Subject: Picking robot for our ring lines

We build packing lines for small machined parts. People still move the rings from one belt to another by hand, and they can't keep up. We'd like you to design a high-speed delta picking robot on its own bench frame. We expect to buy 30 a year.

It should make 100 picks a minute with 1 kg at the tool face, and carry up to 100 N slowly. We need a working circle of 400 mm with 200 mm of height, and 0.1 mm repeatability. The tool face is to be ISO 9409-1-31.5-4-M5. The first tool must grip rings of 29 mm diameter and 30 g.

The frame bolts to our stand with four M12 screws on a rectangle of 924 x 965 mm. It must stay within 1,150 x 1,400 mm in plan and 1,350 mm above the stand, and weigh no more than 260 kg without its control panel. Our belts pass between the legs and need 750 mm clear; we adjust their height to suit you. Our camera looks straight down 615 mm in front of the robot's centre and 81 mm to the right. It needs a red ring light around its view.

We supply 208 V three-phase at 20 A, and air at 6 bar. The hall is wet at times, so the robot is to be IP65. In a stop or a power cut the arms must hold still and no part may drop. For service, the air must vent and lock off with a padlock, with the mains already off.

We're aiming at a build cost of 15,000 dollars without the control panel. We know you have machining, sheet metal, welding and printing in house, and the usual suppliers for castings, mouldings, composites, drives and pneumatics.

## Design

**What the picks ask for**

The tool has to move fast and stay level, so the motors belong on the frame and the moving parts must be light. The load cases are 1 kg at 100 picks a minute, 100 N moved slowly, and a power cut with the tool anywhere in the circle. At 30 a year, tooling for castings or mouldings has few parts to pay for it. I cut, mill and turn from stock and buy the drives.

**Ropes instead of rods**

A delta needs three pairs of equal links, which keep the platform parallel to the base. Carbon tubes with ball cups can push and pull, but they need bonded ends made to length and springs across each pair. Stainless rope, 3 mm thick with swaged ball eyes, is a catalogue item, and the cost aim decides for it. Each rope is 505 mm from eye to eye, and the two in a pair are 102 mm apart.

Ropes can't push, so something must hold the platform down. A coil spring preloaded by 250 mm would double its force over a 250 mm stroke. An air cylinder changes far less. With a 38 mm bore at 6 bar it pushes with 0.6 x 1,134 mm² = 680 N. A 1.2 L reservoir limits the rise when the rod goes in: a slow full stroke ends at 7 x 1.48 / 1.2 = 8.6 bar absolute, or 7.6 on the gauge, even if the regulator relieves nothing. A fast one gives somewhat more. The push also loads the gears one way, which takes up their backlash.

The cylinder stands in the middle as a spine, with a universal joint at each end. At the rim of the circle it leans atan(200/412) = 26°, and the joints allow 40°. Its lower pivot lies in the plane of the rope eyes, so the thrust doesn't tip the platform. Even if the whole 666 mm were as thin as the 11.1 mm rod, it would buckle only at about 3,200 N.

**Arm length against torque**

The arm axes lie 142 mm from the centre, and the arms are 146 mm long. With all arms 30° down and 6 bar in the cylinder, each carries a third of the thrust: 227 N x 0.126 m + 114 N x 0.073 m = 37 N m. With 100 N more on the tool it is 42 N m.

A 190 mm arm would give the full 200 mm of height at the rim, but it would stand at 51 N m. That leaves too little of the drive for moving, so I keep the short arm for now, and the height missing at the edge stays open.

**Motor and gearbox**

The servo gives 3.2 N m rated and 9.5 N m peak at 3,000 rpm. At 10:1 it would hold 3.2 x 10 x 0.94 = 30 N m, less than the spine asks. At 20:1 it gives 60 N m rated, 179 N m peak and 900°/s. My estimate for 120 picks a minute with 1 kg is 62 N m peak and 570°/s. The drives are limited to 80 N m, and the gearbox is rated at 120.

The arm overhangs on the gearbox flange. The middle of the output bearings is 35 mm from the arm's middle plane, so a 550 N push at the tip (80 N m / 0.146 m) tilts them with 19 N m. A spigot centres the arm, a diamond pin clocks it and seven M6 screws hold it.

**Brackets, arms and small joints**

Brackets and arms are 25 mm 6061, milled flat, with the main bores and the outline in one set-up. Each bracket hangs from three M10 screws and is located by two dowels. The milled motor adapter has an O-ring in both faces against water. Crossbars are turned stainless, ground in the middle for a press fit in the arm.

A milled hub ties the three brackets together and carries the spine. The yokes are turned and then milled. The crosses are milled from square bar, and their pins are turned and ground to run in bought PTFE-lined bushes.

The platform is a milled plate with the tool face below and the lower fork above. Its three wings are milled separately from flat stock, dowelled and screwed on. The gripper is bought, with milled fingers seated for a 29 mm ring and a turned plug to centre it.

**Plate and frame**

The motors turn at up to 50 Hz, so the plate that carries them must ring well above that. I take 20 mm 6061, cut by laser and finished on a router. It weighs 34 kg. Its pitch isn't shown yet: a bare strip resting on the side beams, 924 mm apart, rings at (π/2) x √(EI/m) / L² = 54 Hz. Clamped edges raise that and the drives' mass lowers it. I must work it out with both, and add ribs if it falls short. The same plate in steel would weigh 98 kg and take the robot from about 234 to 298 kg, over the limit.

The frame is 76 x 6 mm steel tube, sawn and welded on a laser-cut bench top. It is 1,000 mm wide, which leaves 848 mm between the posts. Bolted profiles would save the welding but add brackets and joints that can work loose under constant shaking. A sawn strip inside each side beam takes the plate's M12 screws. It is drilled and tapped after welding, so distortion doesn't move the holes. The ring light is bought and hangs under the front beam on a laser-cut plate.

**Air, cables and stops**

Each drive has two motor cables and two sensor leads. They rise through a sleeve in the plate and run as one loom to a bent 5 mm connector panel, where the robot unplugs from its controls. Lines to moving parts are clipped at the spine's hub, where the swing is small, and hang in free loops below it.

The motor brakes hold 4.5 x 20 = 90 N m at each arm. A stop leaves the spine under pressure, so the ropes stay taut. The gripper's valve closes the jaws when it has no current. A hand valve shuts the supply, vents the spine, reservoir and gripper, and takes a padlock only when shut.

**Building and servicing it**

The frame is welded, tapped and painted, and the plate is bolted on. Each bracket is built up with gearbox, motor and arm on the bench, then dowelled under the plate. The hub, cylinder and platform follow. The ropes go on in matched pairs with no pressure in the cylinder, and the panel, air set and lines come last. Worn ropes are changed in pairs with their eyes, by one screw at each end.

**Check against the brief**

- 100 picks a minute with 1 kg: to be tested. The estimate of 62 N m at 120 a minute is below the 80 N m limit.
- 100 N payload: to be tested. The torque fits on the axis, with 42 of 60 N m rated, and is still to be worked out at the rim, where the nearest arm carries more, but the slackest rope is estimated to keep only 30 N.
- 400 mm circle: met. The rim needs 49° of upward swing, and 50° is allowed.
- 200 mm height: missed at the rim. It is about 215 mm on the axis, but 146 + √(505² − 301²) − 395 leaves about 155 mm at 400 mm across. In the middle the cylinder's stroke keeps the platform 422 mm under the arm axes, so only about 130 mm of height is common to the whole circle. For all 200 mm the arms must grow to about 190 mm before release, with stronger drives and a spine that lets the platform 27 mm higher in the middle; that adds cost and weight, and none of these changes is in the model yet. Or are 130 mm enough for you, since you can set the height of your belts?
- 0.1 mm repeatability: to be tested.
- Tool face and 29 mm rings: met. The fitted fingers suit only light rings; 1 kg needs another tool.
- Stand holes: met, 924 x 965 mm. Plan size: met, 1,030 x 1,251 mm. Height: met, about 1,217 mm. Leg gap: met, 848 mm.
- 260 kg: met. Adding up the pieces gives about 234 kg, to be confirmed on the scales.
- Camera position and light: met, at 615 and 81 mm.
- Supply: not shown. 3,000 W / (1.73 x 208 V) = 8.3 A before losses and power factor, but three drives rated at 6 A make 18 of the 20 A. Their joint draw must be reckoned from their data sheets; peaks are to be tested. Air at 6 bar: to be tested, as the non-return valve and the regulator take a little of it from the thrust.
- IP65: to be tested, above all at the ring light and the motors.
- Holding in a stop: to be tested, with 90 N m of brake against 42 N m worked on the axis and somewhat more off it.
- No dropped parts: to be tested. The jaws close without current, but need the air that the non-return valve keeps in.
- Padlocked venting without mains: met.
- 30 a year: met by processes without dedicated moulds or dies.
- 15,000 dollars: not costed; bought parts and shop hours must be priced first. Catalogue ropes, cylinder and drives, the welded frame and parts cut from stock serve it.

The weak spots are the standing torque, which warms the motors even at rest, and the ropes, which go slack if the platform is thrown sideways too hard. I estimate that limit at 3.7 g with 1 kg at the lowest point. How near 100 picks a minute comes to it, and the motors' mean torque over a cycle, have yet to be calculated. The eye liners wear too, with an estimated life of 7,000 hours.

design.py (build123d, millimetres) builds the pieces and their assembly, and ends with product, the parts list, where each made piece names the folder of its shop programs. Part 1 of 4:

FILE: design.py
"""Cable-driven delta picker: three servo arms pull six ropes against an air spine, under a plate on a bench frame."""
import math

from build123d import *


# ---------------------------------------------------------------- kinematics
LEGS = (180, 300, 60)  # where the three arms point, seen from above
ARM_DOWN = (14.5, 61.5, 65)
ARM_LIMITS, ARM_HOME = (-50, 90), 30  # the sensors trip 3 degrees beyond the limits
AXIS_R, AXIS_Z = 142, 795  # the arm axes, from the centre and over the bench top's underside
ARM_L, ROPE_L, ROPE_SPAN, ANCHOR_R = 146, 505, 102, 41
PIVOT_UP = 17  # the spine's upper pivot over the arm axes
# Its lower pivot lies in the plane of the platform's eyes, so that a leaning spine doesn't tip the platform
# The controller keeps the platform within 200 of the axis, at least 395 under the arm axes, and the piston 23 off the upper bumper.
# That leaves 215 of height on the axis and 155 at the rim; there the slackest rope keeps 30 N under the greatest payload.
TOOL_TURN = 30  # the jaws and the crosses' pins lie along the front arm's axis

# ---------------------------------------------------------------- frame and plate
TUBE, TUBE_WALL, TUBE_R = 76, 6, 9
FRAME_W, FRAME_REAR = 1000, 421
FRAME_FRONT = -800
BENCH_T, BENCH_RIM, BENCH_R, ANCHOR_D, ANCHOR_AT, VENT_D = 6, 15, 15, 13.5, 90, 12  # the posts are welded on the bench top
PLATE_UP, PLATE_T, PLATE_D, PLATE_R = 203, 20, 676, 5  # so thick that it rings well above the motors' 50 Hz
PLATE_Z = AXIS_Z + PLATE_UP
DECK_Z = PLATE_Z + PLATE_T
POST_L = PLATE_Z - TUBE - BENCH_T
POST_X, POST_Y = (FRAME_W - TUBE) / 2, (FRAME_FRONT + TUBE / 2, FRAME_REAR - TUBE / 2)
FRAME_MID, FRAME_D = (FRAME_FRONT + FRAME_REAR) / 2, FRAME_REAR - FRAME_FRONT
PLATE_BOLTS = (-290, 0, 290)  # along each side beam; drilled and tapped in the welded frame, from one template for both rows
NUT_STRIP, PLUG_WELDS, PLUG_WELD_D = (620, 30, 12), (-145, 145), 12  # inside each side beam
WELL_D, SLEEVE_D, SLEEVE_AT = 248, 42, (-2, 87)  # the central hole; a cable hole, placed from its drive
SLEEVE_L, SLEEVE_OD, SLEEVE_BORE, SLEEVE_SLIT = 66, 30, 26, 0.4  # slit, so that it comes off round the cables

# ---------------------------------------------------------------- drive: x outward, y up, z along the axis toward the motor
BRACKET_AT, BRACKET_T = 16, 25
BAR_END, BAR_H = 210, 43
NOSE_X, LEDGE_X, LEDGE_Y = -85, -58, 45  # the ledge carries the spine's hub
BRACKET_OUTLINE = [(-25, PLATE_UP, 0), (LEDGE_X, 72, 0), (LEDGE_X, LEDGE_Y, 7), (NOSE_X, LEDGE_Y, 0), (NOSE_X, -15, 15), (-46, -80, 12), (14, -80, 10),
                   (72, -35, 25), (72, 60, 25), (-7, PLATE_UP - BAR_H, 27), (BAR_END, PLATE_UP - BAR_H, 0), (BAR_END, PLATE_UP, 0)]  # x, y, radius
BRACKET_BOLTS, BRACKET_DOWELS, HUB_BOLT_X = (-5, 70, 164), (25, 125), -76  # only the outermost comes through
BRACKET_DOWEL_D, DOWEL_FIT, DOWEL_SLOT_L, DOWEL_IN_PLATE = 8, 8.04, 9.5, 10  # the inner dowel locates, the outer one clocks in a slot
SENSOR_R, SENSOR_ANGLES, SENSOR_THREAD, SENSOR_L, SENSOR_GAP = 74, (70, 250), (8, 1), 40, 0.8  # the gap is set by the nut; on aluminium they reach 1.2
SPARE_R, SPARE_ANGLES, SPARE_D = 68, (221, 283), 9
TIE_HOLE, TIE_HOLE_D = (2, 97), 7
PIN_R, PIN_ANGLES, PIN_D = 69, (30, -ARM_HOME), 5  # a pin through arm and bracket sets the encoder's zero

ARM_T, ARM_HUB_R, ARM_TIP_R = 25, 32, 10
JACK_SCREW = (8, 25)  # flush in the hub's middle; turned in, it pushes the arm off its spigot and dowel
ARM_SINK, ARM_SINK_D, ARM_DOWEL_D, CLIP_X = 10, 11, 6, 80
DIAMOND_SHANK, DIAMOND_HEAD, DIAMOND_LAND, DIAMOND_PLAY = (4, 6), 7, 1, 0.01  # DIN 6321 C; the spigot centres the arm, this pin only clocks it
DIAMOND_SEAT = 8  # the length of its reamed hole; from outside, a wider one lets a drift reach it
FLANGE_D, FLANGE_PCD, FLANGE_PILOT, SPIGOT_H = 63, 50, 31.5, 3  # ISO 9409-1-50-7-M6
CROSSBAR_D, CROSSBAR_CHAMFER, CROSSBAR_PRESS = 10, 1, 0.03  # its middle is pressed into the arm, H7/s6
SCREW_FLAT = (4.2, 0.5)  # length and depth of a set screw's flat, whose ends keep a bar or pin from walking
BALL_D, BALL_L, BALL_NECK, BALL_FOOT, EYE_D, EYE_W = 11, 16, 5.4, 7.6, 15.5, 4
EYE_LINER, EYE_PLAY = 0.25, 0.03  # PTFE fabric, bonded into the eye; it bears 5 MPa at 0.02 m/s
SWAGE_D, SWAGE_END, ROPE_D, ROPE_START = 4.6, 36, 3, 10
CROSSBAR_L = ROPE_SPAN - BALL_L

GEAR_PILOT, GEAR_PCD, GEAR_FLANGE, GEAR_FLANGE_T, GEAR_BODY = 90, 109, 118, 8, 88  # size 90 flange gearbox
FLANGE_Z, SEAT_Z = ARM_T / 2, BRACKET_AT + BRACKET_T
COVER_Z, ADAPTER_Z, MOTOR_Z, CAP_Z, MOTOR_END = 74, 84, 118, 232, 261
MODULE, RING_TEETH, SUN_TEETH, BACKLASH = 1, 72, (18, 24), 0.16  # first and second stage
PLANET_TEETH = tuple((RING_TEETH - z) // 2 for z in SUN_TEETH)
STAGE_RATIO = tuple(1 + RING_TEETH / z for z in SUN_TEETH)
RATIO = STAGE_RATIO[0] * STAGE_RATIO[1]
ORBIT_R = tuple(MODULE * (s + p) / 2 for s, p in zip(SUN_TEETH, PLANET_TEETH))
STAGE_Z, STAGE_W, PLANET_PIN, NEEDLE_D, END_PLAY = (65.7, 50.2), (6.5, 10), 10, 13, 0.2
OUTPUT_BEARING, OUTPUT_BEARING_Z = (60, 78, 10), (24, 36)  # 71812, back to back
INPUT_BEARING, INPUT_BEARING_Z = (25, 37, 7), 77  # 6805
OUTPUT_SEAL, OUTPUT_SEAL_Z = (FLANGE_D, 80, 7), 16.5
COVER_D, COVER_PILOT, COVER_PCD = 86, 46, 58  # pilot and screw circle
CLAMP_D, CLAMP_Z, CLAMP_W, CLAMP_OFFSET, CLAMP_SEAT = 40, 102, 12, 15, 4
ADAPTER_W, ADAPTER_R, ADAPTER_WEB, ADAPTER_SINK_D = 82, 4, 8, 9.5  # web and counterbores
ADAPTER_L, PILOT_DEEP = MOTOR_Z - ADAPTER_Z, 4
LABEL_FIELD, LABEL_DEEP = (50, 18, 4), 0.5  # sunk into the adapter's lower and inner face: length, width, radius
O_RING, O_GROOVE = (73, 1.5), (2.1, 1.15)  # groove width and depth
PLUG_THREAD, PLUG_D, PLUG_HEAD, PLUG_L = (13.157, 1.337), 18, 3, 12  # G1/4, DIN 908
PLUG_RING = (14.2, 18, 1.5)  # DIN 7603
PLUG_SEAT, PLUG_SEAT_DEEP, PLUG_CORE, PLUG_TAP = PLUG_D + 1, PLUG_HEAD + PLUG_RING[2], 11.8, PLUG_HEAD + PLUG_L + 3
MOTOR_W, MOTOR_PILOT, MOTOR_PCD, MOTOR_FLANGE_T, SHAFT_D, SHAFT_L = 80, 70, 90, 9, 19, 30  # 80 mm servo flange
FLUTE_R, FLUTE_AT = 12, 50.5
STATOR_D, STATOR_BORE, STATOR_Z, COIL_OVERHANG, SLOTS, POLES = 72, 42, (143, 186), 8, 12, 10
SLOT_MOUTH = 2.5  # each slot is open to the air gap, so the magnets' flux runs through the teeth and their coils
FRONT_BEARING, FRONT_BEARING_Z, REAR_BEARING, REAR_BEARING_Z = (20, 42, 12), 119, (15, 35, 11), 197  # 6004, 6202
BRAKE_D, BRAKE_Z, DISC_Z, ENCODER_Z = 68, (209, 230), (224, 227), 243
SOCKET_X, SOCKET_Y, SOCKET_Z, SOCKET_NOSE, PLUG_END = 15, 64, 246, 222, 146
M23, M23_INSERT, COUPLING_L = (23, 1), 16, 11  # the connectors' coupling thread, their insert and the thread's length
POWER_KEYS, ENCODER_KEYS = (90, 210), (90, 180)  # neither plug enters the other's socket
POWER_CABLE, ENCODER_CABLE, SIGNAL_CABLE, SENSOR_CABLE = 10, 8, 5, 3.5
LID_SEAM = (5, 0.5)  # from the motor's end; the seam's width and depth
RATING_PLATE = (80, 42, 170)  # length, height, middle
MOTOR_RATED, MOTOR_PEAK, MOTOR_RPM, GEAR_EFFICIENCY = 3.2, 9.5, 3000, 0.94  # N m

# ---------------------------------------------------------------- spine
# Both universal joints are of the pin and block kind: the small pin passes through the large one, which it locks, and is clipped
CROSS, CROSS_R, CROSS_PLAY = 14, 1.5, 0.1
LARGE_PIN, LARGE_PIN_L, SMALL_PIN, SMALL_PIN_L, PIN_PASSAGE = 8, 25, 5, 33, 5.1  # both are ground under size for their bushes
LARGE_BUSH, SMALL_BUSH = (LARGE_PIN, 5.5, 15), (SMALL_PIN, 5, 10)  # bore, length, flange; the flanges take the thrust along the pins
BUSH_WALL, BUSH_CHAMFER = 1, 0.8  # the seat's chamfer clears the flange's bend
FORK_GAP = CROSS + 2 * (CROSS_PLAY + BUSH_WALL)
FORK_W = FORK_GAP + 2 * (LARGE_BUSH[1] - BUSH_WALL)
YOKE_D, YOKE_L, THROAT, EAR_LAND, EAR_ROOT = 28, 30, 15.5, 1, 3
WIDE_EAR, NARROW_EAR = 14, 12  # about a large and a small bush
TOP_YOKE = dict(d=30, length=YOKE_L, throat=THROAT, ear=WIDE_EAR, bush=LARGE_BUSH, taper=1)
BARREL_YOKE = dict(d=YOKE_D, length=YOKE_L, throat=THROAT, ear=NARROW_EAR, bush=SMALL_BUSH, taper=1)
ROD_YOKE = dict(d=YOKE_D, length=23, throat=14, ear=NARROW_EAR, bush=SMALL_BUSH, taper=4)  # short under its nut; the gap ends above the wings
E_CLIP, E_CLIP_GAP, E_CLIP_AT, E_GROOVE_W = (4, 9, 0.7), 3.2, YOKE_D / 2 + 0.3, 0.75  # DIN 6799
HUB_T, HUB_CORNER, HUB_BORE, HUB_SEAT, HUB_SEAT_D = 15, 9, 12, 2, TOP_YOKE["d"] + 0.1
ROD_THREAD = (11.11, 1.27)  # 7/16-20 UNF
BORE, BARREL_D, BARREL_Z, STROKE, PISTON_L, CAP_SPIGOT = 38, 40, (64, 340), 250, 14, 4  # along the spine from its upper pivot
CRIMP = (2, 0.4)  # width and depth of the grooves by which the barrel is rolled into its caps
BUMPER = (20, 36, 2)  # one at each end of the stroke
PISTON_STOP = BARREL_Z[0] + CAP_SPIGOT + BUMPER[2]
SWITCH_TRIP = 20  # the piston's magnet trips the stroke switch so far from the upper bumper, before a rope can reach a bracket
SWITCH, SWITCH_BAND, SWITCH_TURN = (6, 6, 26), (0.3, 5), 90  # height, width, length; the band's thickness and width; behind the barrel
SWITCH_Z = PISTON_STOP + SWITCH_TRIP + PISTON_L / 2
LEAD_TIE_UP = 24  # over the switch's middle a tie holds its lead on the barrel
REAR_CAP_D, BOSS_D, BOSS_END, GLAND_END, NOSE_D, NOSE_END = 32, 24, 42, 361, 19, 379
CAP_FLATS = 38  # on the front cap, for a spanner
PORT_Z, PORT_SEAT, PORT_TURN = (55, 349), (14.5, 18), -150  # rear and front
ROD_L, ROD_THREAD_L, ROD_SHORT = 332, 22, 0.2  # it ends so far short of its yoke's throat
ROD_NUT = (17.5, 11.5)  # across flats, height
TIE_Z, TIE_TAIL, TIE_W, TIE_T = 284, 62, 3.6, 1.2
G18 = (9.73, 0.907)  # G1/8
AIR_BAR, LIP = 6, 0.3  # the pressure, and how far a seal's lips are pressed back
THRUST = round(AIR_BAR / 10 * math.pi * BORE**2 / 4)

# ---------------------------------------------------------------- platform and gripper: z from the eyes, x along the jaws
WING_T, WING_TOP, WING_FOOT, WING_R = 10, 5, 34, 0.5  # the small corners leave a flat under the whole foot of each ball
WING_SCREWS, WING_DOWELS, WING_DOWEL_D = 14, 27, 3  # between the two screws, and between the two dowels
WING_DOWEL_FIT, WING_SLOT_L = 3.02, 4  # one dowel locates a wing, the other clocks it in a slot, to 0.05 degrees
PLATFORM_TOP, PLATFORM_T, PLATFORM_R = -24, 6, 3
PLATFORM_FLAT = ANCHOR_R + WING_T / 2
PAD_D, PAD_TOP = 56, PLATFORM_TOP + 4  # it carries the fork and the tool's threads
FORK_FOOT_W, FORK_STEP, FORK_FLOOR = 32, -7, -14.5  # the ears are thicker below the step
TOOL_Z = PLATFORM_TOP - PLATFORM_T
TOOL_PCD, TOOL_PILOT, TOOL_RECESS, TOOL_PIN = 31.5, 20, 3, 5  # ISO 9409-1-31.5-4-M5, with its pin hole between two threads
GRIPPER, GRIPPER_BORE, GRIPPER_BORE_Y, GRIPPER_BORE_L = (54, 44, 15), 12, 14, 38  # a piston lies on each side of the jaws' guide
GRIPPER_BOTTOM, GRIPPER_MID = TOOL_Z - GRIPPER[2], TOOL_Z - GRIPPER[2] / 2
GRIPPER_PILOT, GRIPPER_RECESS, GRIPPER_SCREW_X, GRIPPER_SIDE_X, TOOL_PIN_DEEP = 12, 2, 22, 23, 5
JAW_X, JAW_W, JAW_H, JAW_TRAVEL = (6, 21), 10, 5, (-1.5, 4.5)
JAW_HEAD, PINION_D = (GRIPPER_BOTTOM + 3, GRIPPER_BOTTOM + 6), 5
JAW_PISTON, JAW_LUG = (-15.5, 12.5), (-4, 1)
FINGER_W, FINGER_TOP, FINGER_FOOT, FINGER_SCREW, FINGER_BOW = 8, GRIPPER_BOTTOM - JAW_H + 1, 4, 10.5, (16.5, 24)
BLOCK_X, BLOCK_W, BLOCK_Z, RING_D = (4, 19), 36, (-85, -67), 29  # the seat fits the rings of some 30 g that are picked; heavier work takes another tool
SEAT_WRAP, SEAT_LEAD_IN = 50, 1.5  # beyond this angle the seat opens into a vee, which clears and centres a ring that lies 4 aside

# ---------------------------------------------------------------- ring light, and what stands on the plate
LIGHT_AT, LIGHT_D, LIGHT_BORE, LIGHT_H, DIFFUSER_T = (81, -615), 210, 156, 41, 12
LIGHT_APERTURE, LIGHT_ROOF, LEDS = 40, 10, 48  # the line's camera, on a mount and a cable of its own, looks through the aperture
BOARD_T, DIFFUSER_BEAD = 1.6, (-26, -24)  # the bead sits in a groove of the housing
HANGER, HANGER_BOLTS, LIGHT_BOLTS = (110, 100, 6), 80, 60
LIGHT_BOLT_Y = -math.sqrt(((LIGHT_D + LIGHT_BORE) / 4) ** 2 - (LIGHT_BOLTS / 2) ** 2)
HANGER_Y = LIGHT_AT[1] + LIGHT_BOLT_Y - POST_Y[0]  # from the beam's screws to the light's
PANEL_Y, PANEL_W, PANEL_H, PANEL_FOOT, PANEL_T, PANEL_BEND = 317, 640, 160, 44, 5, 7  # stiff enough not to drum under the air set
PANEL_SCREWS, PANEL_SCREW_Y = (-300, -100, 100, 300), -30
LOOM_X, LOW_ROW, HIGH_ROW = (-140, 240, 145), 45, 95  # each drive's four cables reach the panel as one loom; the receptacles' heights
M23_AT = [(x + s * 24, LOW_ROW) for x in LOOM_X for s in (-1, 1)]  # x, height
SENSOR_AT = [(x + s * 14, HIGH_ROW) for x in LOOM_X for s in (-1, 1)] + [(-80, LOW_ROW)]  # the limit sensors, then the stroke switch
SIGNAL_AT = [(x, LOW_ROW) for x in (-50, -300, 300)]  # gripper valve, pressure switch, ring light
M12, M12_INSERT, M12_KEYS, NECK_L = (12, 1), 8.3, (45,), 9  # IEC 61076-2-101; the neck lies in the panel and its nut, the coupling thread beyond
M23_NECK, M23_L, M12_NECK, M12_L, BREATHER_L, BREATHER_AT = 25, 45, 16, 32, 24, (-200, LOW_ROW)
REGULATOR_AT, REGULATOR_W, REGULATOR_SCREWS, REGULATOR_OUT = (-240, 145), 40, 26, 30  # the last from the panel to the ports
BOWL_D, BOWL_L, DRAIN_L = 32, 50, 16  # 56 stay free under the drain, for a cup and for the bowl's way down
LOCK_OUT_X, LOCK_OUT_TURN, LOCK_PLUG = -45, 90, (22, 10)  # beside the regulator; the plug's diameter, and its depth under the ports
HASP_R, HASP_W, HASP_T, HASP_HOLE = 30, 14, 4, 7  # a padlock passes through knob and body only when the air is shut off
EARTH_STUD, EARTH_SCREWS, EARTH_BEAM_X = (-300, 85), [(-360, 262), (-410, 290)], -335  # on the panel, the plate and the rear beam
LUG_T, LUG_L = 1, 20
LOCK_WASHER = (6.4, 11, 0.7)  # DIN 6798, pressed flat
WEDGE_WASHER = (6.5, 10.8, 1.8)  # DIN 25201; a pair locks each of the short screws in the feet of panel and reservoir
TANK_AT, TANK_D, TANK_L, TANK_UP, TANK_FEET, TANK_FOOT_T, TANK_PORTS = (-340, 135), 90, 240, 50, (160, 112), 4, (80, -30)
VALVE_AT, VALVE_W, VALVE_TALL = (25, 205), 18, 27
COIL_GLAND = (46, 27.5, VALVE_W / 2)  # from the end of a valve's body
GRIP_VALVE = dict(body=60, outlets=[-9.5, 9.5], supply=0, exhausts=[-16, 16], holes=(8, -9))  # 5/2
BIG_ELBOW = dict(tube=8, thread=G18[0], screw=6, hexagon=13, body=15, height=15, reach=23.5)
SMALL_ELBOW = dict(tube=6, thread=5, screw=4, hexagon=9, body=10, height=12, reach=19)
FITTING_H = 21
LONG_FITTING_H, BRANCH_AT, BRANCH_L = 36, 16, 22  # the tee and the fittings with a valve inside

# ---------------------------------------------------------------- P-clips: what each holds, how far from its screw; the band's thickness, width and hole
SMALL_BAND, LARGE_BAND = dict(t=1.2, w=10, hole=4.4), dict(t=1.4, w=12, hole=5.3)
TUBE_CLIP, SPINE_CLIP = dict(d=12, offset=14, **SMALL_BAND), dict(d=BIG_ELBOW["tube"], offset=12, **SMALL_BAND)
LEAD_CLIP, SWITCH_CLIP = dict(d=SIGNAL_CABLE, offset=10.5, **SMALL_BAND), dict(d=SENSOR_CABLE, offset=9.5, **SMALL_BAND)
LOOM_CLIP = dict(d=POWER_CABLE + ENCODER_CABLE, offset=17, **LARGE_BAND)
FRONT_CLIPS, SIDE_CLIPS = (70, 330), (-640, -470)  # the screws for the light's lead on two beams
DECK_CLIPS = [(390, -220), (390, 20), (310, 180)]  # those for that lead on the plate
STANDOFF_L, STANDOFF_STUD, STANDOFFS = 30, 8, {4: (7, 8), 5: (8, 10)}  # by thread: across flats, and the depth of its hole
LOOM_Y, FRONT_LOOM_Y, LOOM_BEND = 180, -165, 35  # the last clip before the panel; the front drive's loom runs round the well
LOOM_RUNS = [[(LOOM_X[0], LOOM_Y, 0)], [(110, FRONT_LOOM_Y, -90), (LOOM_X[1], -10, 0), (LOOM_X[1], LOOM_Y, 0)], [(LOOM_X[2], LOOM_Y, 0)]]  # x, y, turn
SPINE_STANDOFFS, LEAD_STANDOFF = [(-187, 65, 180), (-134, -13, -90)], (-290, 220, 0)  # for the spine's two tubes, and the pressure switch's lead
SWITCH_STANDOFFS = [(-100, 120, 180), (-100, 200, 180)]  # they hold the stroke switch's lead high over the well's edge
HUB_CLIPS = dict(spine=(2, -18), gripper=(1, -6), switch=(1, 28))  # the bracket opposite that edge of the hub, and the screw's place along it

PITCH = {3: 0.5, 4: 0.7, 5: 0.8, 6: 1, 8: 1.25, 10: 1.5, 12: 1.75}
CLEARANCE = {3: 3.4, 4: 4.5, 5: 5.5, 6: 6.6, 8: 9, 10: 11, 12: 13.5}
TAP_DRILL = {3: 2.5, 4: 3.3, 5: 4.2, 6: 5, 8: 6.8, 10: 8.5, 12: 10.2}
TAP_DEPTH = dict(gearbox=15, motor=14, arm=12, bracket=24, hub=19, eye=11, wing=12, clip=10, cover=9, gripper=7.5, deck=9, foot=12)
DOWEL_DEEP, WING_DOWEL_DEEP, LEAD_IN = 16, 7, 0.5
SLIP, PRESS = 0.03, 0.02  # a spigot's clearance; how far the reamer for a pressed dowel is under size
UP = (Align.CENTER, Align.CENTER, Align.MIN)
CUT = Mode.SUBTRACT


# ================================================================ features that many pieces share
def polar(r, angle):
    return r * math.cos(math.radians(angle)), r * math.sin(math.radians(angle))


def circle_of(pcd, count, start=0):
    return [polar(pcd / 2, start + 360 * i / count) for i in range(count)]


def facing(origin, out, across=None):
    """A place whose z points out of the face."""
    return Plane(origin, x_dir=across, z_dir=out).location


def round_bar(d, z0, z1, mode=Mode.ADD):
    with Locations((0, 0, min(z0, z1))):
        Cylinder(d / 2, abs(z1 - z0), align=UP, mode=mode)


def block(x, y, z, mode=Mode.ADD):
    with Locations((sum(x) / 2, sum(y) / 2, sum(z) / 2)):
        Box(abs(x[1] - x[0]), abs(y[1] - y[0]), abs(z[1] - z[0]), mode=mode)


def drilled(m, depth):
    """How deep the tap drill goes under a blind thread."""
    return depth + math.ceil(3 * PITCH[m])


def tapped(m, depth, drill_to=None):
    round_bar(m, 0, -depth, CUT)
    round_bar(TAP_DRILL[m], 0, -(drill_to or drilled(m, depth)), CUT)


def lead_in(d, size=LEAD_IN):
    with Locations((0, 0, -size)):
        Cone(d / 2, d / 2 + size, size, align=UP, mode=CUT)


def seat(d, depth, mouth=LEAD_IN):
    """A hole that something fits into, with its lead-in."""
    round_bar(d, 0, -depth, CUT)
    lead_in(d, mouth)


def screw_flat(d):
    """On the +x side of a bar that lies along z."""
    length, depth = SCREW_FLAT
    block((d / 2 - depth, d), (-d, d), (-length / 2, length / 2), CUT)


def half_section(points):
    with BuildSketch(Plane.XZ) as section:
        Polygon(*points, align=None)
    return section.sketch


def rounded_outline(corners):
    with BuildSketch() as outline:
        Polygon(*[c[:2] for c in corners], align=None)
        for x, y, r in corners:
            if r:
                fillet(outline.vertices().sort_by_distance((x, y, 0))[0], r)
    return outline.sketch


def belt_outline(r0, r1, apart):
    """Two circles on the x axis, the first at the origin, with their tangents."""
    lean = 90 - math.degrees(math.asin((r0 - r1) / apart))
    (x0, y0), (x1, y1) = polar(r0, lean), polar(r1, lean)
    with BuildSketch() as outline:
        with BuildLine():
            ThreePointArc((x0, y0), (-r0, 0), (x0, -y0))
            Line((x0, -y0), (apart + x1, -y1))
            ThreePointArc((apart + x1, -y1), (apart + r1, 0), (apart + x1, y1))
            Line((apart + x1, y1), (x0, y0))
        make_face()
    return outline.sketch


def hexagon(flats, z):
    with BuildSketch(Plane.XY.offset(z)) as outline:
        RegularPolygon(flats / 2, 6, major_radius=False)
    return outline.sketch


def gear_outline(teeth, z, half_step=False, inner=False):
    """Involute teeth of 20 degrees; inner gives the room inside a ring gear."""
    pitch_r, involute = MODULE * teeth / 2, lambda a: math.tan(a) - a
    base_r = pitch_r * math.cos(math.radians(20))
    tip_r, root_r = pitch_r + MODULE * (1.25 if inner else 1), pitch_r - MODULE * (0.9 if inner else 1.25)
    width = math.pi * MODULE / 2 + (BACKLASH if inner else -BACKLASH) / 2
    half = lambda r: math.degrees(width / (2 * pitch_r) + involute(math.radians(20)) - involute(math.acos(min(base_r / r, 1))))
    with BuildSketch(Plane.XY.offset(z)) as outline:
        with BuildLine():
            for i in range(teeth):
                mid, step = (i + half_step / 2) * 360 / teeth, 360 / teeth
                rising, falling = ([polar(r, mid + side * half(r)) for r in (root_r, pitch_r, tip_r)] for side in (-1, 1))
                ThreePointArc(*rising)
                Line(rising[2], falling[2])
                ThreePointArc(*falling[::-1])
                Line(falling[0], polar(root_r, mid + step - half(root_r)))
        make_face()
    return outline.sketch


# ================================================================ frame
def tube_section(plane):
    with BuildSketch(plane) as section:
        RectangleRounded(TUBE, TUBE, TUBE_R)
        RectangleRounded(TUBE - 2 * TUBE_WALL, TUBE - 2 * TUBE_WALL, TUBE_R - TUBE_WALL, mode=CUT)
    return section.sketch


def make_post():
    with BuildPart() as post:
        extrude(tube_section(Plane.XY), POST_L)
    return post.part


def mitred_beam(length, *rows):
    """Along x, its long side at +y. A hole is (diameter, x, wall): 1 is the top wall, -1 the bottom one."""
    with BuildPart() as beam:
        extrude(tube_section(Plane.YZ), length / 2, both=True)
        with BuildSketch():
            Polygon((-length / 2 + TUBE, -TUBE / 2), (length / 2 - TUBE, -TUBE / 2), (length / 2 + 1, TUBE / 2 + 1),
                    (-length / 2 - 1, TUBE / 2 + 1), align=None)
        extrude(amount=TUBE, both=True, mode=Mode.INTERSECT)
        for d, x, wall in sum(rows, []):
            with Locations((x, 0)):
                round_bar(d, 0, wall * TUBE, CUT)
    return beam.part


LEFT_BEAM_BOLTS, RIGHT_BEAM_BOLTS = ([(CLEARANCE[12], s * (y - FRAME_MID), 1) for y in PLATE_BOLTS] for s in (1, -1))
LEFT_BEAM_PLUGS, RIGHT_BEAM_PLUGS = ([(PLUG_WELD_D, s * (y - FRAME_MID), 1) for y in PLUG_WELDS] for s in (1, -1))
RIGHT_BEAM_TAPS = [(4, FRAME_MID - y, 1) for y in SIDE_CLIPS]
FRONT_BEAM_TAPS = [(6, -LIGHT_AT[0] + s * HANGER_BOLTS / 2, -1) for s in (-1, 1)] + [(4, -x, 1) for x in FRONT_CLIPS]
REAR_BEAM_TAPS = [(6, EARTH_BEAM_X, 1)]


def make_left_beam():
    return mitred_beam(FRAME_D, LEFT_BEAM_BOLTS, LEFT_BEAM_PLUGS)


def make_right_beam():
    return mitred_beam(FRAME_D, RIGHT_BEAM_BOLTS, RIGHT_BEAM_PLUGS, RIGHT_BEAM_TAPS)


def make_front_beam():
    return mitred_beam(FRAME_W, FRONT_BEAM_TAPS)


def make_rear_beam():
    return mitred_beam(FRAME_W, REAR_BEAM_TAPS)


def make_nut_strip():
    with BuildPart() as strip:
        Box(*NUT_STRIP)
        with Locations(*[(x, 0) for x in PLATE_BOLTS]):
            Hole(12 / 2)
    return strip.part


def make_bench_top():
    # a vent under each post, and beside it a hole for the line's own stand
    with BuildPart() as bench:
        with BuildSketch():
            RectangleRounded(FRAME_W + 2 * BENCH_RIM, FRAME_D + 2 * BENCH_RIM, BENCH_R)
            with GridLocations(FRAME_W - TUBE, FRAME_D - TUBE, 2, 2):
                Circle(VENT_D / 2, mode=CUT)
            with GridLocations(FRAME_W - TUBE, FRAME_D - TUBE - 2 * ANCHOR_AT, 2, 2):
                Circle(ANCHOR_D / 2, mode=CUT)
        extrude(amount=BENCH_T)
    return bench.part


def drive_place(k):
    """x outward, y up, z along the axis toward the motor."""
    return Rot(0, 0, LEGS[k]) * Pos(AXIS_R, 0, AXIS_Z) * Rot(90, 0, 0)


def at(place, x=0, y=0, z=0):
    return (place * Pos(x, y, z)).position


def along(place, x, y, z):
    return (at(place, x, y, z) - place.position).normalized()


def on_plate(x, z):
    """The three places, in plan, of a point of the drive."""
    return [tuple(at(drive_place(k), x, 0, z))[:2] for k in range(3)]


BRACKET_MID = BRACKET_AT + BRACKET_T / 2
PLATE_BOLT_HOLES = [(s * POST_X, y) for s in (-1, 1) for y in PLATE_BOLTS]
BRACKET_BOLT_HOLES = [p for x in BRACKET_BOLTS for p in on_plate(x, BRACKET_MID)]
DOWEL_HOLES, DOWEL_SLOTS = (on_plate(x, BRACKET_MID) for x in BRACKET_DOWELS)
SLEEVE_HOLES = on_plate(*SLEEVE_AT)
HUB_HOLES = on_plate(HUB_BOLT_X, BRACKET_MID)
PANEL_HOLES = [(x, PANEL_Y + PANEL_SCREW_Y) for x in PANEL_SCREWS]
TANK_HOLES = [(TANK_AT[0] + a * TANK_FEET[0] / 2, TANK_AT[1] + b * TANK_FEET[1] / 2) for a in (-1, 1) for b in (-1, 1)]
VALVE_HOLES = [(VALVE_AT[0] + s * GRIP_VALVE["holes"][0], VALVE_AT[1] - GRIP_VALVE["holes"][1]) for s in (-1, 1)]
LOOM_STANDOFFS = [(*tuple(at(Pos(x, y) * Rot(0, 0, turn), LOOM_CLIP["offset"]))[:2], turn) for run in LOOM_RUNS for x, y, turn in run]
SMALL_STANDOFFS = [*SPINE_STANDOFFS, LEAD_STANDOFF, *SWITCH_STANDOFFS]
DECK_TAPS = [(6, TAP_DEPTH["foot"], PANEL_HOLES + TANK_HOLES + EARTH_SCREWS), (5, TAP_DEPTH["deck"], [p[:2] for p in LOOM_STANDOFFS]),
             (4, TAP_DEPTH["deck"], DECK_CLIPS + [p[:2] for p in SMALL_STANDOFFS]),
             (3, 8.5, VALVE_HOLES)]  # thread, depth, places; blind


def plate_outline():
    with BuildSketch() as outline:
        RectangleRounded(FRAME_W, PLATE_D, PLATE_R)
        Circle(WELL_D / 2, mode=CUT)
        with Locations(*SLEEVE_HOLES):
            Circle(SLEEVE_D / 2, mode=CUT)
    return outline.sketch


def dowel_slot(k):
    with BuildSketch() as slot:
        with Locations(DOWEL_SLOTS[k]):
            SlotOverall(DOWEL_SLOT_L, DOWEL_FIT, rotation=LEGS[k])
    return slot.sketch


def make_base_plate():
    with BuildPart() as plate:
        extrude(plate_outline(), PLATE_T)
        for d, holes in ((CLEARANCE[12], PLATE_BOLT_HOLES), (CLEARANCE[10], BRACKET_BOLT_HOLES)):
            with Locations(*holes):
                round_bar(d, 0, PLATE_T, CUT)
        with Locations(*[facing((x, y, 0), (0, 0, -1)) for x, y in DOWEL_HOLES]):
            seat(DOWEL_FIT, DOWEL_IN_PLATE)
        for k in range(3):
            extrude(dowel_slot(k), DOWEL_IN_PLATE, mode=CUT)
            extrude(offset(dowel_slot(k), LEAD_IN, mode=Mode.PRIVATE), LEAD_IN, taper=45, mode=CUT)
        for m, depth, holes in DECK_TAPS:
            with Locations(*[(x, y, PLATE_T) for x, y in holes]):
                tapped(m, depth)
    return plate.part


# ================================================================ drive: made pieces
GEARBOX_HOLES = circle_of(GEAR_PCD, 8)
SENSOR_HOLES = [polar(SENSOR_R, a) for a in SENSOR_ANGLES]
BRACKET_PLAIN_HOLES = [(SPARE_D, polar(SPARE_R, a)) for a in SPARE_ANGLES] + [(TIE_HOLE_D, TIE_HOLE)] + [(PIN_D, polar(PIN_R, a)) for a in PIN_ANGLES]
ARM_SCREW_HOLES = circle_of(FLANGE_PCD, 8, 180)[1:]
ARM_DOWEL = polar(FLANGE_PCD / 2, 180)
ARM_REAMED = [(DIAMOND_SHANK[0] - PRESS, ARM_DOWEL, DIAMOND_SEAT), (PIN_D, (PIN_R, 0), ARM_T), (CROSSBAR_D, (ARM_L, 0), ARM_T)]  # diameter, place, length
MOTOR_HOLES = circle_of(MOTOR_PCD, 4, 45)
COVER_HOLES = circle_of(COVER_PCD, 4)


def make_bracket():
    """Lies on z = 0 with its arm side; the gearbox seats on the other."""
    with BuildPart() as bracket:
        extrude(rounded_outline(BRACKET_OUTLINE), BRACKET_T, dir=(0, 0, 1))
        with Locations((0, 0, BRACKET_T)):
            seat(GEAR_PILOT, BRACKET_T)
            with Locations(*GEARBOX_HOLES):
                tapped(5, TAP_DEPTH["gearbox"], BRACKET_T)
            for d, spot in BRACKET_PLAIN_HOLES + [(SENSOR_THREAD[0], p) for p in SENSOR_HOLES]:
                with Locations(spot):
                    round_bar(d, 0, -BRACKET_T, CUT)
        for x in BRACKET_BOLTS:
            with Locations(facing((x, PLATE_UP, BRACKET_T / 2), (0, 1, 0))):
                tapped(10, TAP_DEPTH["bracket"], BAR_H if x == BRACKET_BOLTS[-1] else None)
        with Locations(*[facing((x, PLATE_UP, BRACKET_T / 2), (0, 1, 0)) for x in BRACKET_DOWELS]):
            seat(BRACKET_DOWEL_D - PRESS, DOWEL_DEEP)
        with Locations(facing((HUB_BOLT_X, LEDGE_Y, BRACKET_T / 2), (0, 1, 0))):
            tapped(8, TAP_DEPTH["hub"])
    return bracket.part


def arm_outline():
    return belt_outline(ARM_HUB_R, ARM_TIP_R, ARM_L)


def make_arm():
    with BuildPart() as arm:
        extrude(arm_outline(), ARM_T / 2, both=True)
        round_bar(FLANGE_PILOT - SLIP, FLANGE_Z, FLANGE_Z + SPIGOT_H)
        chamfer(arm.edges().group_by(Axis.Z)[-1], LEAD_IN)
        round_bar(JACK_SCREW[0], -ARM_T, ARM_T, CUT)
        for d, spot, length in ARM_REAMED:
            with Locations((*spot, FLANGE_Z)):
                seat(d, length)
        with Locations(ARM_DOWEL):
            round_bar(ARM_DOWEL_D, -ARM_T / 2, FLANGE_Z - DIAMOND_SEAT, CUT)
        with Locations(*[facing((x, y, -ARM_T / 2), (0, 0, -1)) for x, y in ARM_SCREW_HOLES]):
            CounterBoreHole(CLEARANCE[6] / 2, ARM_SINK_D / 2, ARM_SINK, ARM_T)
        with Locations(facing((CLIP_X, 0, -ARM_T / 2), (0, 0, -1))):
            tapped(4, TAP_DEPTH["clip"])
        with Locations(facing((ARM_L, 0, 0), (1, 0, 0))):
            round_bar(4, 0, ARM_TIP_R, CUT)  # for the set screw
    return arm.part


def make_crossbar():
    with BuildPart() as bar:
        round_bar(CROSSBAR_D - SLIP, -CROSSBAR_L / 2, CROSSBAR_L / 2)
        chamfer(bar.edges().filter_by(GeomType.CIRCLE), CROSSBAR_CHAMFER)
        round_bar(CROSSBAR_D + CROSSBAR_PRESS, -ARM_T / 2, ARM_T / 2)
        with Locations(*[facing((0, 0, s * CROSSBAR_L / 2), (0, 0, s)) for s in (-1, 1)]):
            tapped(4, TAP_DEPTH["eye"])
        screw_flat(CROSSBAR_D)
    return bar.part


PLUG_PLACE = facing((ADAPTER_W / 2, -CLAMP_OFFSET, CLAMP_Z - ADAPTER_Z), (1, 0, 0))
LABEL_PLANES = [Plane((0, -ADAPTER_W / 2, ADAPTER_L / 2), (1, 0, 0), (0, -1, 0)), Plane((-ADAPTER_W / 2, 0, ADAPTER_L / 2), (0, 1, 0), (-1, 0, 0))]


def label_field(plane):
    with BuildSketch(plane) as field:
        RectangleRounded(*LABEL_FIELD)
    return field.sketch


def make_motor_adapter():
    """Stands on z = 0 with its gearbox side."""
    with BuildPart() as adapter:
        with BuildSketch():
            RectangleRounded(ADAPTER_W, ADAPTER_W, ADAPTER_R)
            Circle(COVER_PILOT / 2, mode=CUT)
        extrude(amount=ADAPTER_L)
        with Locations(facing((0, 0, 0), (0, 0, -1))):
            lead_in(COVER_PILOT)
        with Locations((0, 0, ADAPTER_L)):
            seat(MOTOR_PILOT, PILOT_DEEP)
        with Locations(*[(x, y, ADAPTER_L) for x, y in COVER_HOLES]):
            CounterBoreHole(CLEARANCE[5] / 2, ADAPTER_SINK_D / 2, ADAPTER_L - ADAPTER_WEB, ADAPTER_L)
        with Locations(*[(x, y, ADAPTER_L) for x, y in MOTOR_HOLES]):
            tapped(6, TAP_DEPTH["motor"])
        with BuildSketch(Plane.XY, Plane.XY.offset(ADAPTER_L - O_GROOVE[1])):  # an O-ring in each face
            Circle(O_RING[0] / 2 + O_GROOVE[0])
            Circle(O_RING[0] / 2, mode=CUT)
        extrude(amount=O_GROOVE[1], mode=CUT)
        with Locations(PLUG_PLACE):  # the key reaches the input clamp through here
            round_bar(PLUG_SEAT, 0, -PLUG_SEAT_DEEP, CUT)
            round_bar(PLUG_THREAD[0], 0, -PLUG_TAP, CUT)
            round_bar(PLUG_CORE, 0, -ADAPTER_W / 2, CUT)
        for plane in LABEL_PLANES:
            extrude(label_field(plane), LABEL_DEEP, dir=-plane.z_dir, mode=CUT)
    return adapter.part


# ================================================================ drive: the bought gearbox, in the drive's coordinates
def race(size, outer):
    """One ring of a ball bearing; the inner one is drawn with its row of balls."""
    bore, outside, width = size
    pitch_r, ball_r = (bore + outside) / 4, (outside - bore) * 0.14
    with BuildPart() as ring:
        with BuildSketch(Plane.XZ):
            r0, r1 = (pitch_r + 0.6 * ball_r, outside / 2) if outer else (bore / 2, pitch_r - 0.6 * ball_r)
            with Locations(((r0 + r1) / 2, width / 2)):
                Rectangle(r1 - r0, width)
            with Locations((pitch_r, width / 2)):
                Circle(ball_r + 0.03 * outer, mode=CUT if outer else Mode.ADD)
        revolve(axis=Axis.Z)
    return ring.part


def make_gear_housing():
    nose, (front, rear), width = BRACKET_AT - 0.5, OUTPUT_BEARING_Z, OUTPUT_BEARING[2]
    with BuildPart() as housing:
        round_bar(GEAR_PILOT - SLIP, nose, SEAT_Z)
        chamfer(housing.edges().group_by(Axis.Z)[0], LEAD_IN)
        round_bar(GEAR_FLANGE, SEAT_Z, SEAT_Z + GEAR_FLANGE_T)
        round_bar(GEAR_BODY, SEAT_Z, COVER_Z)
        round_bar(OUTPUT_SEAL[1], nose, front - 0.5, CUT)
        round_bar(OUTPUT_BEARING[1], nose, front + width, CUT)
        round_bar(OUTPUT_BEARING[1] - 5, nose, rear, CUT)
        round_bar(OUTPUT_BEARING[1], rear, STAGE_Z[1] - END_PLAY, CUT)
        extrude(gear_outline(RING_TEETH, STAGE_Z[1] - END_PLAY, half_step=True, inner=True), COVER_Z, dir=(0, 0, 1), mode=CUT)
        with Locations(*GEARBOX_HOLES):
            round_bar(CLEARANCE[5], SEAT_Z, COVER_Z, CUT)
    return housing.part


def make_gear_cover():
    with BuildPart() as cover:
        round_bar(COVER_D, COVER_Z, ADAPTER_Z)
        round_bar(COVER_PILOT - SLIP, ADAPTER_Z, ADAPTER_Z + SPIGOT_H)
        chamfer(cover.edges().group_by(Axis.Z)[-1], LEAD_IN)
        round_bar(INPUT_BEARING[1] - 4, COVER_Z, MOTOR_Z, CUT)
        round_bar(INPUT_BEARING[1], INPUT_BEARING_Z, INPUT_BEARING_Z + INPUT_BEARING[2], CUT)
        with Locations(*COVER_HOLES):
            round_bar(5, ADAPTER_Z, ADAPTER_Z - TAP_DEPTH["cover"], CUT)
    return cover.part


def planet_pins(stage):
    z0, z1 = STAGE_Z[stage] - END_PLAY, STAGE_Z[stage] + STAGE_W[stage] + END_PLAY
    with PolarLocations(ORBIT_R[stage], 3):
        round_bar(PLANET_PIN - 0.06, z0, z1)
        round_bar(NEEDLE_D + 2, z1, z1 + 1)


def make_output_flange():
    end = STAGE_Z[1] - END_PLAY
    with BuildPart() as flange:
        round_bar(FLANGE_D, FLANGE_Z, OUTPUT_BEARING_Z[0])
        round_bar(OUTPUT_BEARING[0], FLANGE_Z, end)
        planet_pins(1)
        round_bar(FLANGE_PILOT, FLANGE_Z, FLANGE_Z + PILOT_DEEP, CUT)
        round_bar(8.06, end - 9, end, CUT)  # guides the second sun
        with Locations(*ARM_SCREW_HOLES):
            round_bar(6, FLANGE_Z, FLANGE_Z + TAP_DEPTH["arm"], CUT)
        with Locations(ARM_DOWEL):
            round_bar(ARM_DOWEL_D, FLANGE_Z, FLANGE_Z + DIAMOND_HEAD + 0.5, CUT)
    return flange.part


def make_bearing_nut():
    z = OUTPUT_BEARING_Z[1] + OUTPUT_BEARING[2]
    with BuildPart() as nut:
        round_bar(OUTPUT_BEARING[0] + 6, z, z + 3.5)
        round_bar(OUTPUT_BEARING[0], z, z + 3.5, CUT)
    return nut.part


def make_output_seal():
    a, b, w = OUTPUT_SEAL[0] / 2, OUTPUT_SEAL[1] / 2, OUTPUT_SEAL[2]
    with BuildPart() as seal:
        revolve(half_section([(a + 1, 0), (b, 0), (b, w), (b - 1.5, w), (b - 1.5, 1.5), (a + 2.5, 1.5), (a + 2.5, w - 1), (a + 1, w - 1), (a - 0.9, w - 2.5),
                              (a + 1, 2)]), Axis.Z)
    return seal.part


def make_middle_carrier():
    top = STAGE_Z[0] - END_PLAY
    with BuildPart() as carrier:
        extrude(gear_outline(SUN_TEETH[1], STAGE_Z[1]), top - STAGE_Z[1], dir=(0, 0, 1))
        round_bar(8, STAGE_Z[1] - 8, STAGE_Z[1])
        round_bar(2 * ORBIT_R[0] + NEEDLE_D, top - 3.5, top)
        planet_pins(0)
    return carrier.part


def planet(stage):
    with BuildPart() as wheel:
        extrude(gear_outline(PLANET_TEETH[stage], 0, half_step=True), STAGE_W[stage], dir=(0, 0, 1))
        round_bar(NEEDLE_D, 0, STAGE_W[stage], CUT)
    return wheel.part


def needle_bearing(stage):
    with BuildPart() as cup:
        round_bar(NEEDLE_D, 0, STAGE_W[stage])
        round_bar(PLANET_PIN, 0, STAGE_W[stage], CUT)
    return cup.part


CLAMP_PLACE = facing((CLAMP_SEAT, -CLAMP_OFFSET, CLAMP_Z), (1, 0, 0))


def make_input_pinion():
    end, shoulder = CLAMP_Z + CLAMP_W / 2, INPUT_BEARING_Z + INPUT_BEARING[2]
    with BuildPart() as pinion:
        extrude(gear_outline(SUN_TEETH[0], STAGE_Z[0], half_step=True), COVER_Z + 1 - STAGE_Z[0], dir=(0, 0, 1))
        round_bar(INPUT_BEARING[0] + 3, COVER_Z + 1, INPUT_BEARING_Z)
        round_bar(INPUT_BEARING[0], COVER_Z + 1, end)
        round_bar(INPUT_BEARING[0] + 3, shoulder, end)
        round_bar(CLAMP_D, end - CLAMP_W, end)
        round_bar(SHAFT_D, MOTOR_Z - SHAFT_L - 1, end, CUT)
        block((-0.75, 0.75), (0, -CLAMP_D), (MOTOR_Z - SHAFT_L, end), CUT)
        with Locations(CLAMP_PLACE):
            round_bar(9, 0, CLAMP_D, CUT)
            round_bar(CLEARANCE[5], 0, -CLAMP_SEAT, CUT)
            round_bar(5, 0, -CLAMP_D, CUT)
    return pinion.part


# ================================================================ drive: the bought motor, in the drive's coordinates
def make_motor_housing():
    front, rear = FRONT_BEARING_Z + FRONT_BEARING[2], REAR_BEARING_Z + REAR_BEARING[2]
    with BuildPart() as housing:
        with BuildSketch(Plane.XY.offset(MOTOR_Z)):
            RectangleRounded(MOTOR_W, MOTOR_W, 8)
            with Locations(*MOTOR_HOLES):
                Circle(CLEARANCE[6] / 2, mode=CUT)
        extrude(amount=MOTOR_FLANGE_T)
        with BuildSketch(Plane.XY.offset(MOTOR_Z + MOTOR_FLANGE_T)):
            Rectangle(MOTOR_W, MOTOR_W)
            with PolarLocations(FLUTE_AT, 4, 45):
                Circle(FLUTE_R, mode=CUT)
        extrude(amount=CAP_Z - MOTOR_Z - MOTOR_FLANGE_T)
        round_bar(MOTOR_PILOT - SLIP, MOTOR_Z - SPIGOT_H, MOTOR_Z)
        chamfer(housing.edges().group_by(Axis.Z)[0], LEAD_IN)
        round_bar(30, MOTOR_Z - SPIGOT_H, CAP_Z, CUT)
        round_bar(FRONT_BEARING[1], FRONT_BEARING_Z, front + 2, CUT)
        round_bar(STATOR_D, front + 2, REAR_BEARING_Z - 1, CUT)
        round_bar(REAR_BEARING[1], REAR_BEARING_Z - 1, rear, CUT)
        round_bar(BRAKE_D, BRAKE_Z[0], CAP_Z, CUT)
        block((-5, 5), (30, 37), (REAR_BEARING_Z - 2, CAP_Z), CUT)  # way for the winding's leads
    return housing.part

def make_motor_cap():
    with BuildPart() as cap:
        with BuildSketch(Plane.XY.offset(CAP_Z)) as outline:
            RegularPolygon(MOTOR_W / 2 - 0.3, 8, major_radius=False, rotation=22.5)
            fillet(outline.vertices(), 12)
        extrude(amount=MOTOR_END - CAP_Z)
        chamfer(cap.edges().group_by(Axis.Z)[-1], 2.5)
        with BuildSketch(Plane.XY.offset(MOTOR_END - LID_SEAM[0])):  # the seam of the encoder's lid
            Circle(MOTOR_W)
            add(offset(outline.sketch_local, -LID_SEAM[1], mode=Mode.PRIVATE), mode=CUT)
        extrude(amount=LID_SEAM[1], mode=CUT)
        block((-SOCKET_X - 11, SOCKET_X + 11), (28, MOTOR_W / 2 + 4), (CAP_Z + 2, MOTOR_END - 3))
        round_bar(BRAKE_D, CAP_Z, ENCODER_Z + 4.6, CUT)
        round_bar(BRAKE_D - 6, CAP_Z, MOTOR_END - 6, CUT)
        with Locations(*circle_of(64, 4, 45)):  # the heads of the cap's screws
            round_bar(7, MOTOR_END - 3, MOTOR_END, CUT)
            round_bar(5.5, MOTOR_END - 3, MOTOR_END - 0.5)
        with Locations(*[facing((s * SOCKET_X, 0, SOCKET_Z - 4), (0, 1, 0)) for s in (-1, 1)]):
            round_bar(6, 0, MOTOR_W, CUT)
    return cap.part


def keyed_mouth(d, keys, z0, z1):
    """The room for a plug's insert, with the keys that stand in it."""
    round_bar(d, z0, z1, CUT)
    with Locations(*[Rot(0, 0, angle) for angle in keys]):
        block((d / 2 - 1.2, d / 2 + 0.5), (-0.75, 0.75), (z0, z1))


def motor_socket(keys):
    """Angled M23 socket; its nose points toward the gearbox."""
    with BuildPart() as socket:
        with Locations(facing((0, 0, SOCKET_Z), (0, 1, 0))):
            round_bar(21, MOTOR_W / 2 + 4, SOCKET_Y + 12)
        fillet(socket.edges().group_by(Axis.Y)[-1], 5)
        with Locations((0, SOCKET_Y)):
            round_bar(18, SOCKET_NOSE, SOCKET_Z)
            round_bar(M23[0], SOCKET_NOSE, SOCKET_NOSE + COUPLING_L)
            keyed_mouth(M23_INSERT, keys, SOCKET_NOSE, SOCKET_NOSE + 8)
    return socket.part


def motor_plug(keys, cable):
    with BuildPart() as plug:
        round_bar(27, SOCKET_NOSE - 10, SOCKET_NOSE + 9)
        chamfer(plug.edges().filter_by(GeomType.CIRCLE), 1)
        round_bar(22, PLUG_END + 9, SOCKET_NOSE)
        extrude(hexagon(16, PLUG_END), 9)
        round_bar(M23[0], SOCKET_NOSE, SOCKET_NOSE + 9, CUT)
        round_bar(M23_INSERT - 0.3, SOCKET_NOSE, SOCKET_NOSE + 7.5)
        with Locations(*[Rot(0, 0, angle) for angle in keys]):
            block((M23_INSERT / 2 - 1.4, M23_INSERT / 2), (-0.9, 0.9), (SOCKET_NOSE, SOCKET_NOSE + 8), CUT)
        round_bar(cable, PLUG_END, PLUG_END + 14, CUT)  # the gland, drawn tight
    return plug.part


def make_rating_plate():
    length, height, middle = RATING_PLATE
    with BuildPart() as plate:
        with BuildSketch(Plane((-MOTOR_W / 2, 0, middle), (0, 0, 1), (-1, 0, 0))):
            RectangleRounded(length, height, 2)
        extrude(amount=0.5)
    return plate.part


def stator_slots(z):
    with BuildSketch(Plane.XY.offset(z)) as slots:
        with PolarLocations((STATOR_D + STATOR_BORE) / 4 - 1, SLOTS):
            Rectangle(9, 7)
    return slots.sketch


def make_stator():
    with BuildPart() as stator:  # a stack of insulated laminations, drawn as one solid
        round_bar(STATOR_D, *STATOR_Z)
        round_bar(STATOR_BORE, *STATOR_Z, CUT)
        extrude(stator_slots(STATOR_Z[0]), STATOR_Z[1] - STATOR_Z[0], mode=CUT)
        with PolarLocations(0, SLOTS):
            block((0, (STATOR_D + STATOR_BORE) / 4), (-SLOT_MOUTH / 2, SLOT_MOUTH / 2), STATOR_Z, CUT)
    return stator.part


def make_winding():
    with BuildPart() as winding:
        for z, way in zip(STATOR_Z, (-1, 1)):
            round_bar(STATOR_D - 5, z, z + way * COIL_OVERHANG)
            round_bar(STATOR_BORE + 3, z, z + way * COIL_OVERHANG, CUT)
        extrude(stator_slots(STATOR_Z[0]), STATOR_Z[1] - STATOR_Z[0])
    return winding.part


def make_motor_shaft():
    with BuildPart() as shaft:
        round_bar(SHAFT_D - 0.01, MOTOR_Z - SHAFT_L, FRONT_BEARING_Z)
        chamfer(shaft.edges().group_by(Axis.Z)[0], LEAD_IN)
        round_bar(FRONT_BEARING[0], FRONT_BEARING_Z, STATOR_Z[0])
        round_bar(FRONT_BEARING[0] + 4, FRONT_BEARING_Z + FRONT_BEARING[2], STATOR_Z[0])
        round_bar(STATOR_BORE - 8, *STATOR_Z)
        round_bar(REAR_BEARING[0] + 4, STATOR_Z[1], REAR_BEARING_Z)
        round_bar(REAR_BEARING[0], REAR_BEARING_Z, BRAKE_Z[1])
        round_bar(8, BRAKE_Z[1], ENCODER_Z + 2)
    return shaft.part


def make_rotor():
    with BuildPart() as rotor:
        round_bar(STATOR_BORE - 1.2, *STATOR_Z)
        round_bar(STATOR_BORE - 8, *STATOR_Z, CUT)
        with PolarLocations(STATOR_BORE / 2, POLES):  # the gaps between the magnets
            block((-3, 3), (-0.75, 0.75), STATOR_Z, CUT)
    return rotor.part


def make_brake():
    with BuildPart() as brake:
        round_bar(BRAKE_D, *BRAKE_Z)
        round_bar(24, *BRAKE_Z, CUT)
        round_bar(BRAKE_D - 7, DISC_Z[0] - END_PLAY, DISC_Z[1] + END_PLAY, CUT)
    return brake.part


def make_brake_disc():
    with BuildPart() as disc:
        round_bar(BRAKE_D - 10, *DISC_Z)
        round_bar(22, DISC_Z[0] - 6, BRAKE_Z[1])
        round_bar(REAR_BEARING[0], *BRAKE_Z, CUT)
    return disc.part


def make_encoder_disc():
    with BuildPart() as disc:
        round_bar(36, ENCODER_Z, ENCODER_Z + 1)
        round_bar(14, ENCODER_Z - 6, ENCODER_Z)
        round_bar(8, ENCODER_Z - 6, ENCODER_Z + 1, CUT)
    return disc.part


def make_encoder_board():
    z = ENCODER_Z + 3
    with BuildPart() as board:
        round_bar(BRAKE_D, z, z + 1.6)
        block((10, 18), (-4, 4), (z - 1.5, z))  # read head
        block((-14, -4), (-5, 5), (z + 1.6, z + 3))  # interpolator
        block((-8, 8), (18, 24), (z + 1.6, z + 6))  # header
    return board.part


def make_sensor():
    with BuildPart() as sensor:
        round_bar(8, 0, SENSOR_L)
        chamfer(sensor.edges().filter_by(GeomType.CIRCLE), LEAD_IN)
        round_bar(5.5, SENSOR_L, SENSOR_L + 4)
    return sensor.part


def make_cable_sleeve():
    """Its flange lies on the plate at z = 0."""
    r, low = SLEEVE_D / 2, -PLATE_T
    with BuildPart() as sleeve:
        revolve(half_section([(SLEEVE_BORE / 2, low - SLEEVE_L), (SLEEVE_OD / 2, low - SLEEVE_L), (SLEEVE_OD / 2, low - 8), (r, low - 3),
                              (r + 0.8, low), (r, low),
                              (r, 0), (r + 4, 0), (r + 4, 3), (r - 3, 3), (r - 3, low), (SLEEVE_BORE / 2, low - 7)]), Axis.Z)
        block((-SLEEVE_SLIT / 2, SLEEVE_SLIT / 2), (0, SLEEVE_D), (low - SLEEVE_L, 3), CUT)
    return sleeve.part


# ================================================================ ropes
def make_eye():
    """The ring lies about z, and the rope leaves along x."""
    with BuildPart() as eye:
        round_bar(EYE_D, -EYE_W / 2, EYE_W / 2)
        chamfer(eye.edges().filter_by(GeomType.CIRCLE), 0.5)
        with Locations(Rot(0, 90, 0)):
            round_bar(EYE_W - 0.4, BALL_D / 2, ROPE_START)
            round_bar(SWAGE_D, ROPE_START - 1, SWAGE_END)
            round_bar(ROPE_D, ROPE_START, SWAGE_END, CUT)
        Sphere(BALL_D / 2 + EYE_PLAY + EYE_LINER, mode=CUT)
    return eye.part


def make_eye_liner():
    with BuildPart() as liner:
        Sphere(BALL_D / 2 + EYE_PLAY + EYE_LINER)
        round_bar(EYE_D, -EYE_W / 2, EYE_W / 2, Mode.INTERSECT)
        Sphere(BALL_D / 2 + EYE_PLAY, mode=CUT)
    return liner.part


def make_eye_ball():
    with BuildPart() as ball:
        Sphere(BALL_D / 2)
        flare = [(BALL_FOOT / 2, BALL_L / 2), (BALL_FOOT / 2, BALL_L / 2 - 0.8), (BALL_NECK / 2, BALL_L / 2 - 2)]  # spreads the screw's force
        revolve(half_section([(0, BALL_L / 2), *flare, *[(r, -z) for r, z in reversed(flare)], (0, -BALL_L / 2)]), Axis.Z)
        round_bar(4.1, -BALL_L / 2, BALL_L / 2, CUT)
    return ball.part


def make_rope():
    with BuildPart() as rope:
        with Locations(Rot(0, 90, 0)):
            round_bar(ROPE_D, ROPE_START, ROPE_L - ROPE_START)
    return rope.part


# ================================================================ spine: made pieces
def hub_outline():
    with BuildSketch() as outline:
        Polygon(*HUB_HOLES, align=None)
        offset(amount=HUB_CORNER)
    return outline.sketch


def hub_edge(k, x):
    """A place on the edge that lies opposite bracket k: z points out of it, and y up."""
    corner = Vector(*HUB_HOLES[k])
    out = -corner.normalized()
    return facing(out * (corner.length / 2 + HUB_CORNER), out, Vector(0, 0, 1).cross(out)) * Pos(x, HUB_T / 2)


HUB_TAPS = {line: hub_edge(*spot) for line, spot in HUB_CLIPS.items()}


def make_spine_hub():
    # it lies on the three brackets' ledges
    with BuildPart() as hub:
        extrude(hub_outline(), HUB_T, dir=(0, 0, 1))
        round_bar(HUB_BORE, 0, HUB_T, CUT)
        with Locations(facing((0, 0, 0), (0, 0, -1))):
            seat(HUB_SEAT_D, HUB_SEAT)
        with Locations(*HUB_HOLES):
            round_bar(CLEARANCE[8], 0, HUB_T, CUT)
        with Locations(*HUB_TAPS.values()):  # every line to a moving part is clipped here, beside the pivot
            tapped(4, TAP_DEPTH["clip"])
    return hub.part


def ear_outline(ear, throat):
    """Seen along the pin: rounded about it, and running out into the hub at the throat."""
    half = [(ear / 2, -ear / 2, ear / 2 - EAR_LAND), (ear / 2, throat, EAR_ROOT), (YOKE_D, throat, 0), (YOKE_D, YOKE_L, 0)]
    return Plane.XZ * rounded_outline(half + [(-x, z, r) for x, z, r in reversed(half)])


def bush_seats(bush):
    """In both ears of a fork, along y; the bushes go in from the gap."""
    with Locations(*[facing((0, s * FORK_GAP / 2, 0), (0, -s, 0)) for s in (-1, 1)]):
        seat(bush[0] + 2 * BUSH_WALL, FORK_GAP, BUSH_CHAMFER)


def yoke(d, length, throat, ear, bush, taper):
    """The pin lies along y through the origin; the hub points up."""
    with BuildPart() as part:
        round_bar(d, -ear / 2, length)
        chamfer(part.edges().group_by(Axis.Z)[-1], taper)
        extrude(ear_outline(ear, throat), d, both=True, mode=Mode.INTERSECT)
        block((-d, d), (-FORK_GAP / 2, FORK_GAP / 2), (-ear, throat), CUT)
        round_bar(ROD_THREAD[0], throat, length, CUT)
        bush_seats(bush)
    return part.part


def make_top_yoke():
    return yoke(**TOP_YOKE)


def make_yoke():
    return yoke(**BARREL_YOKE)


def make_rod_yoke():
    return yoke(**ROD_YOKE)
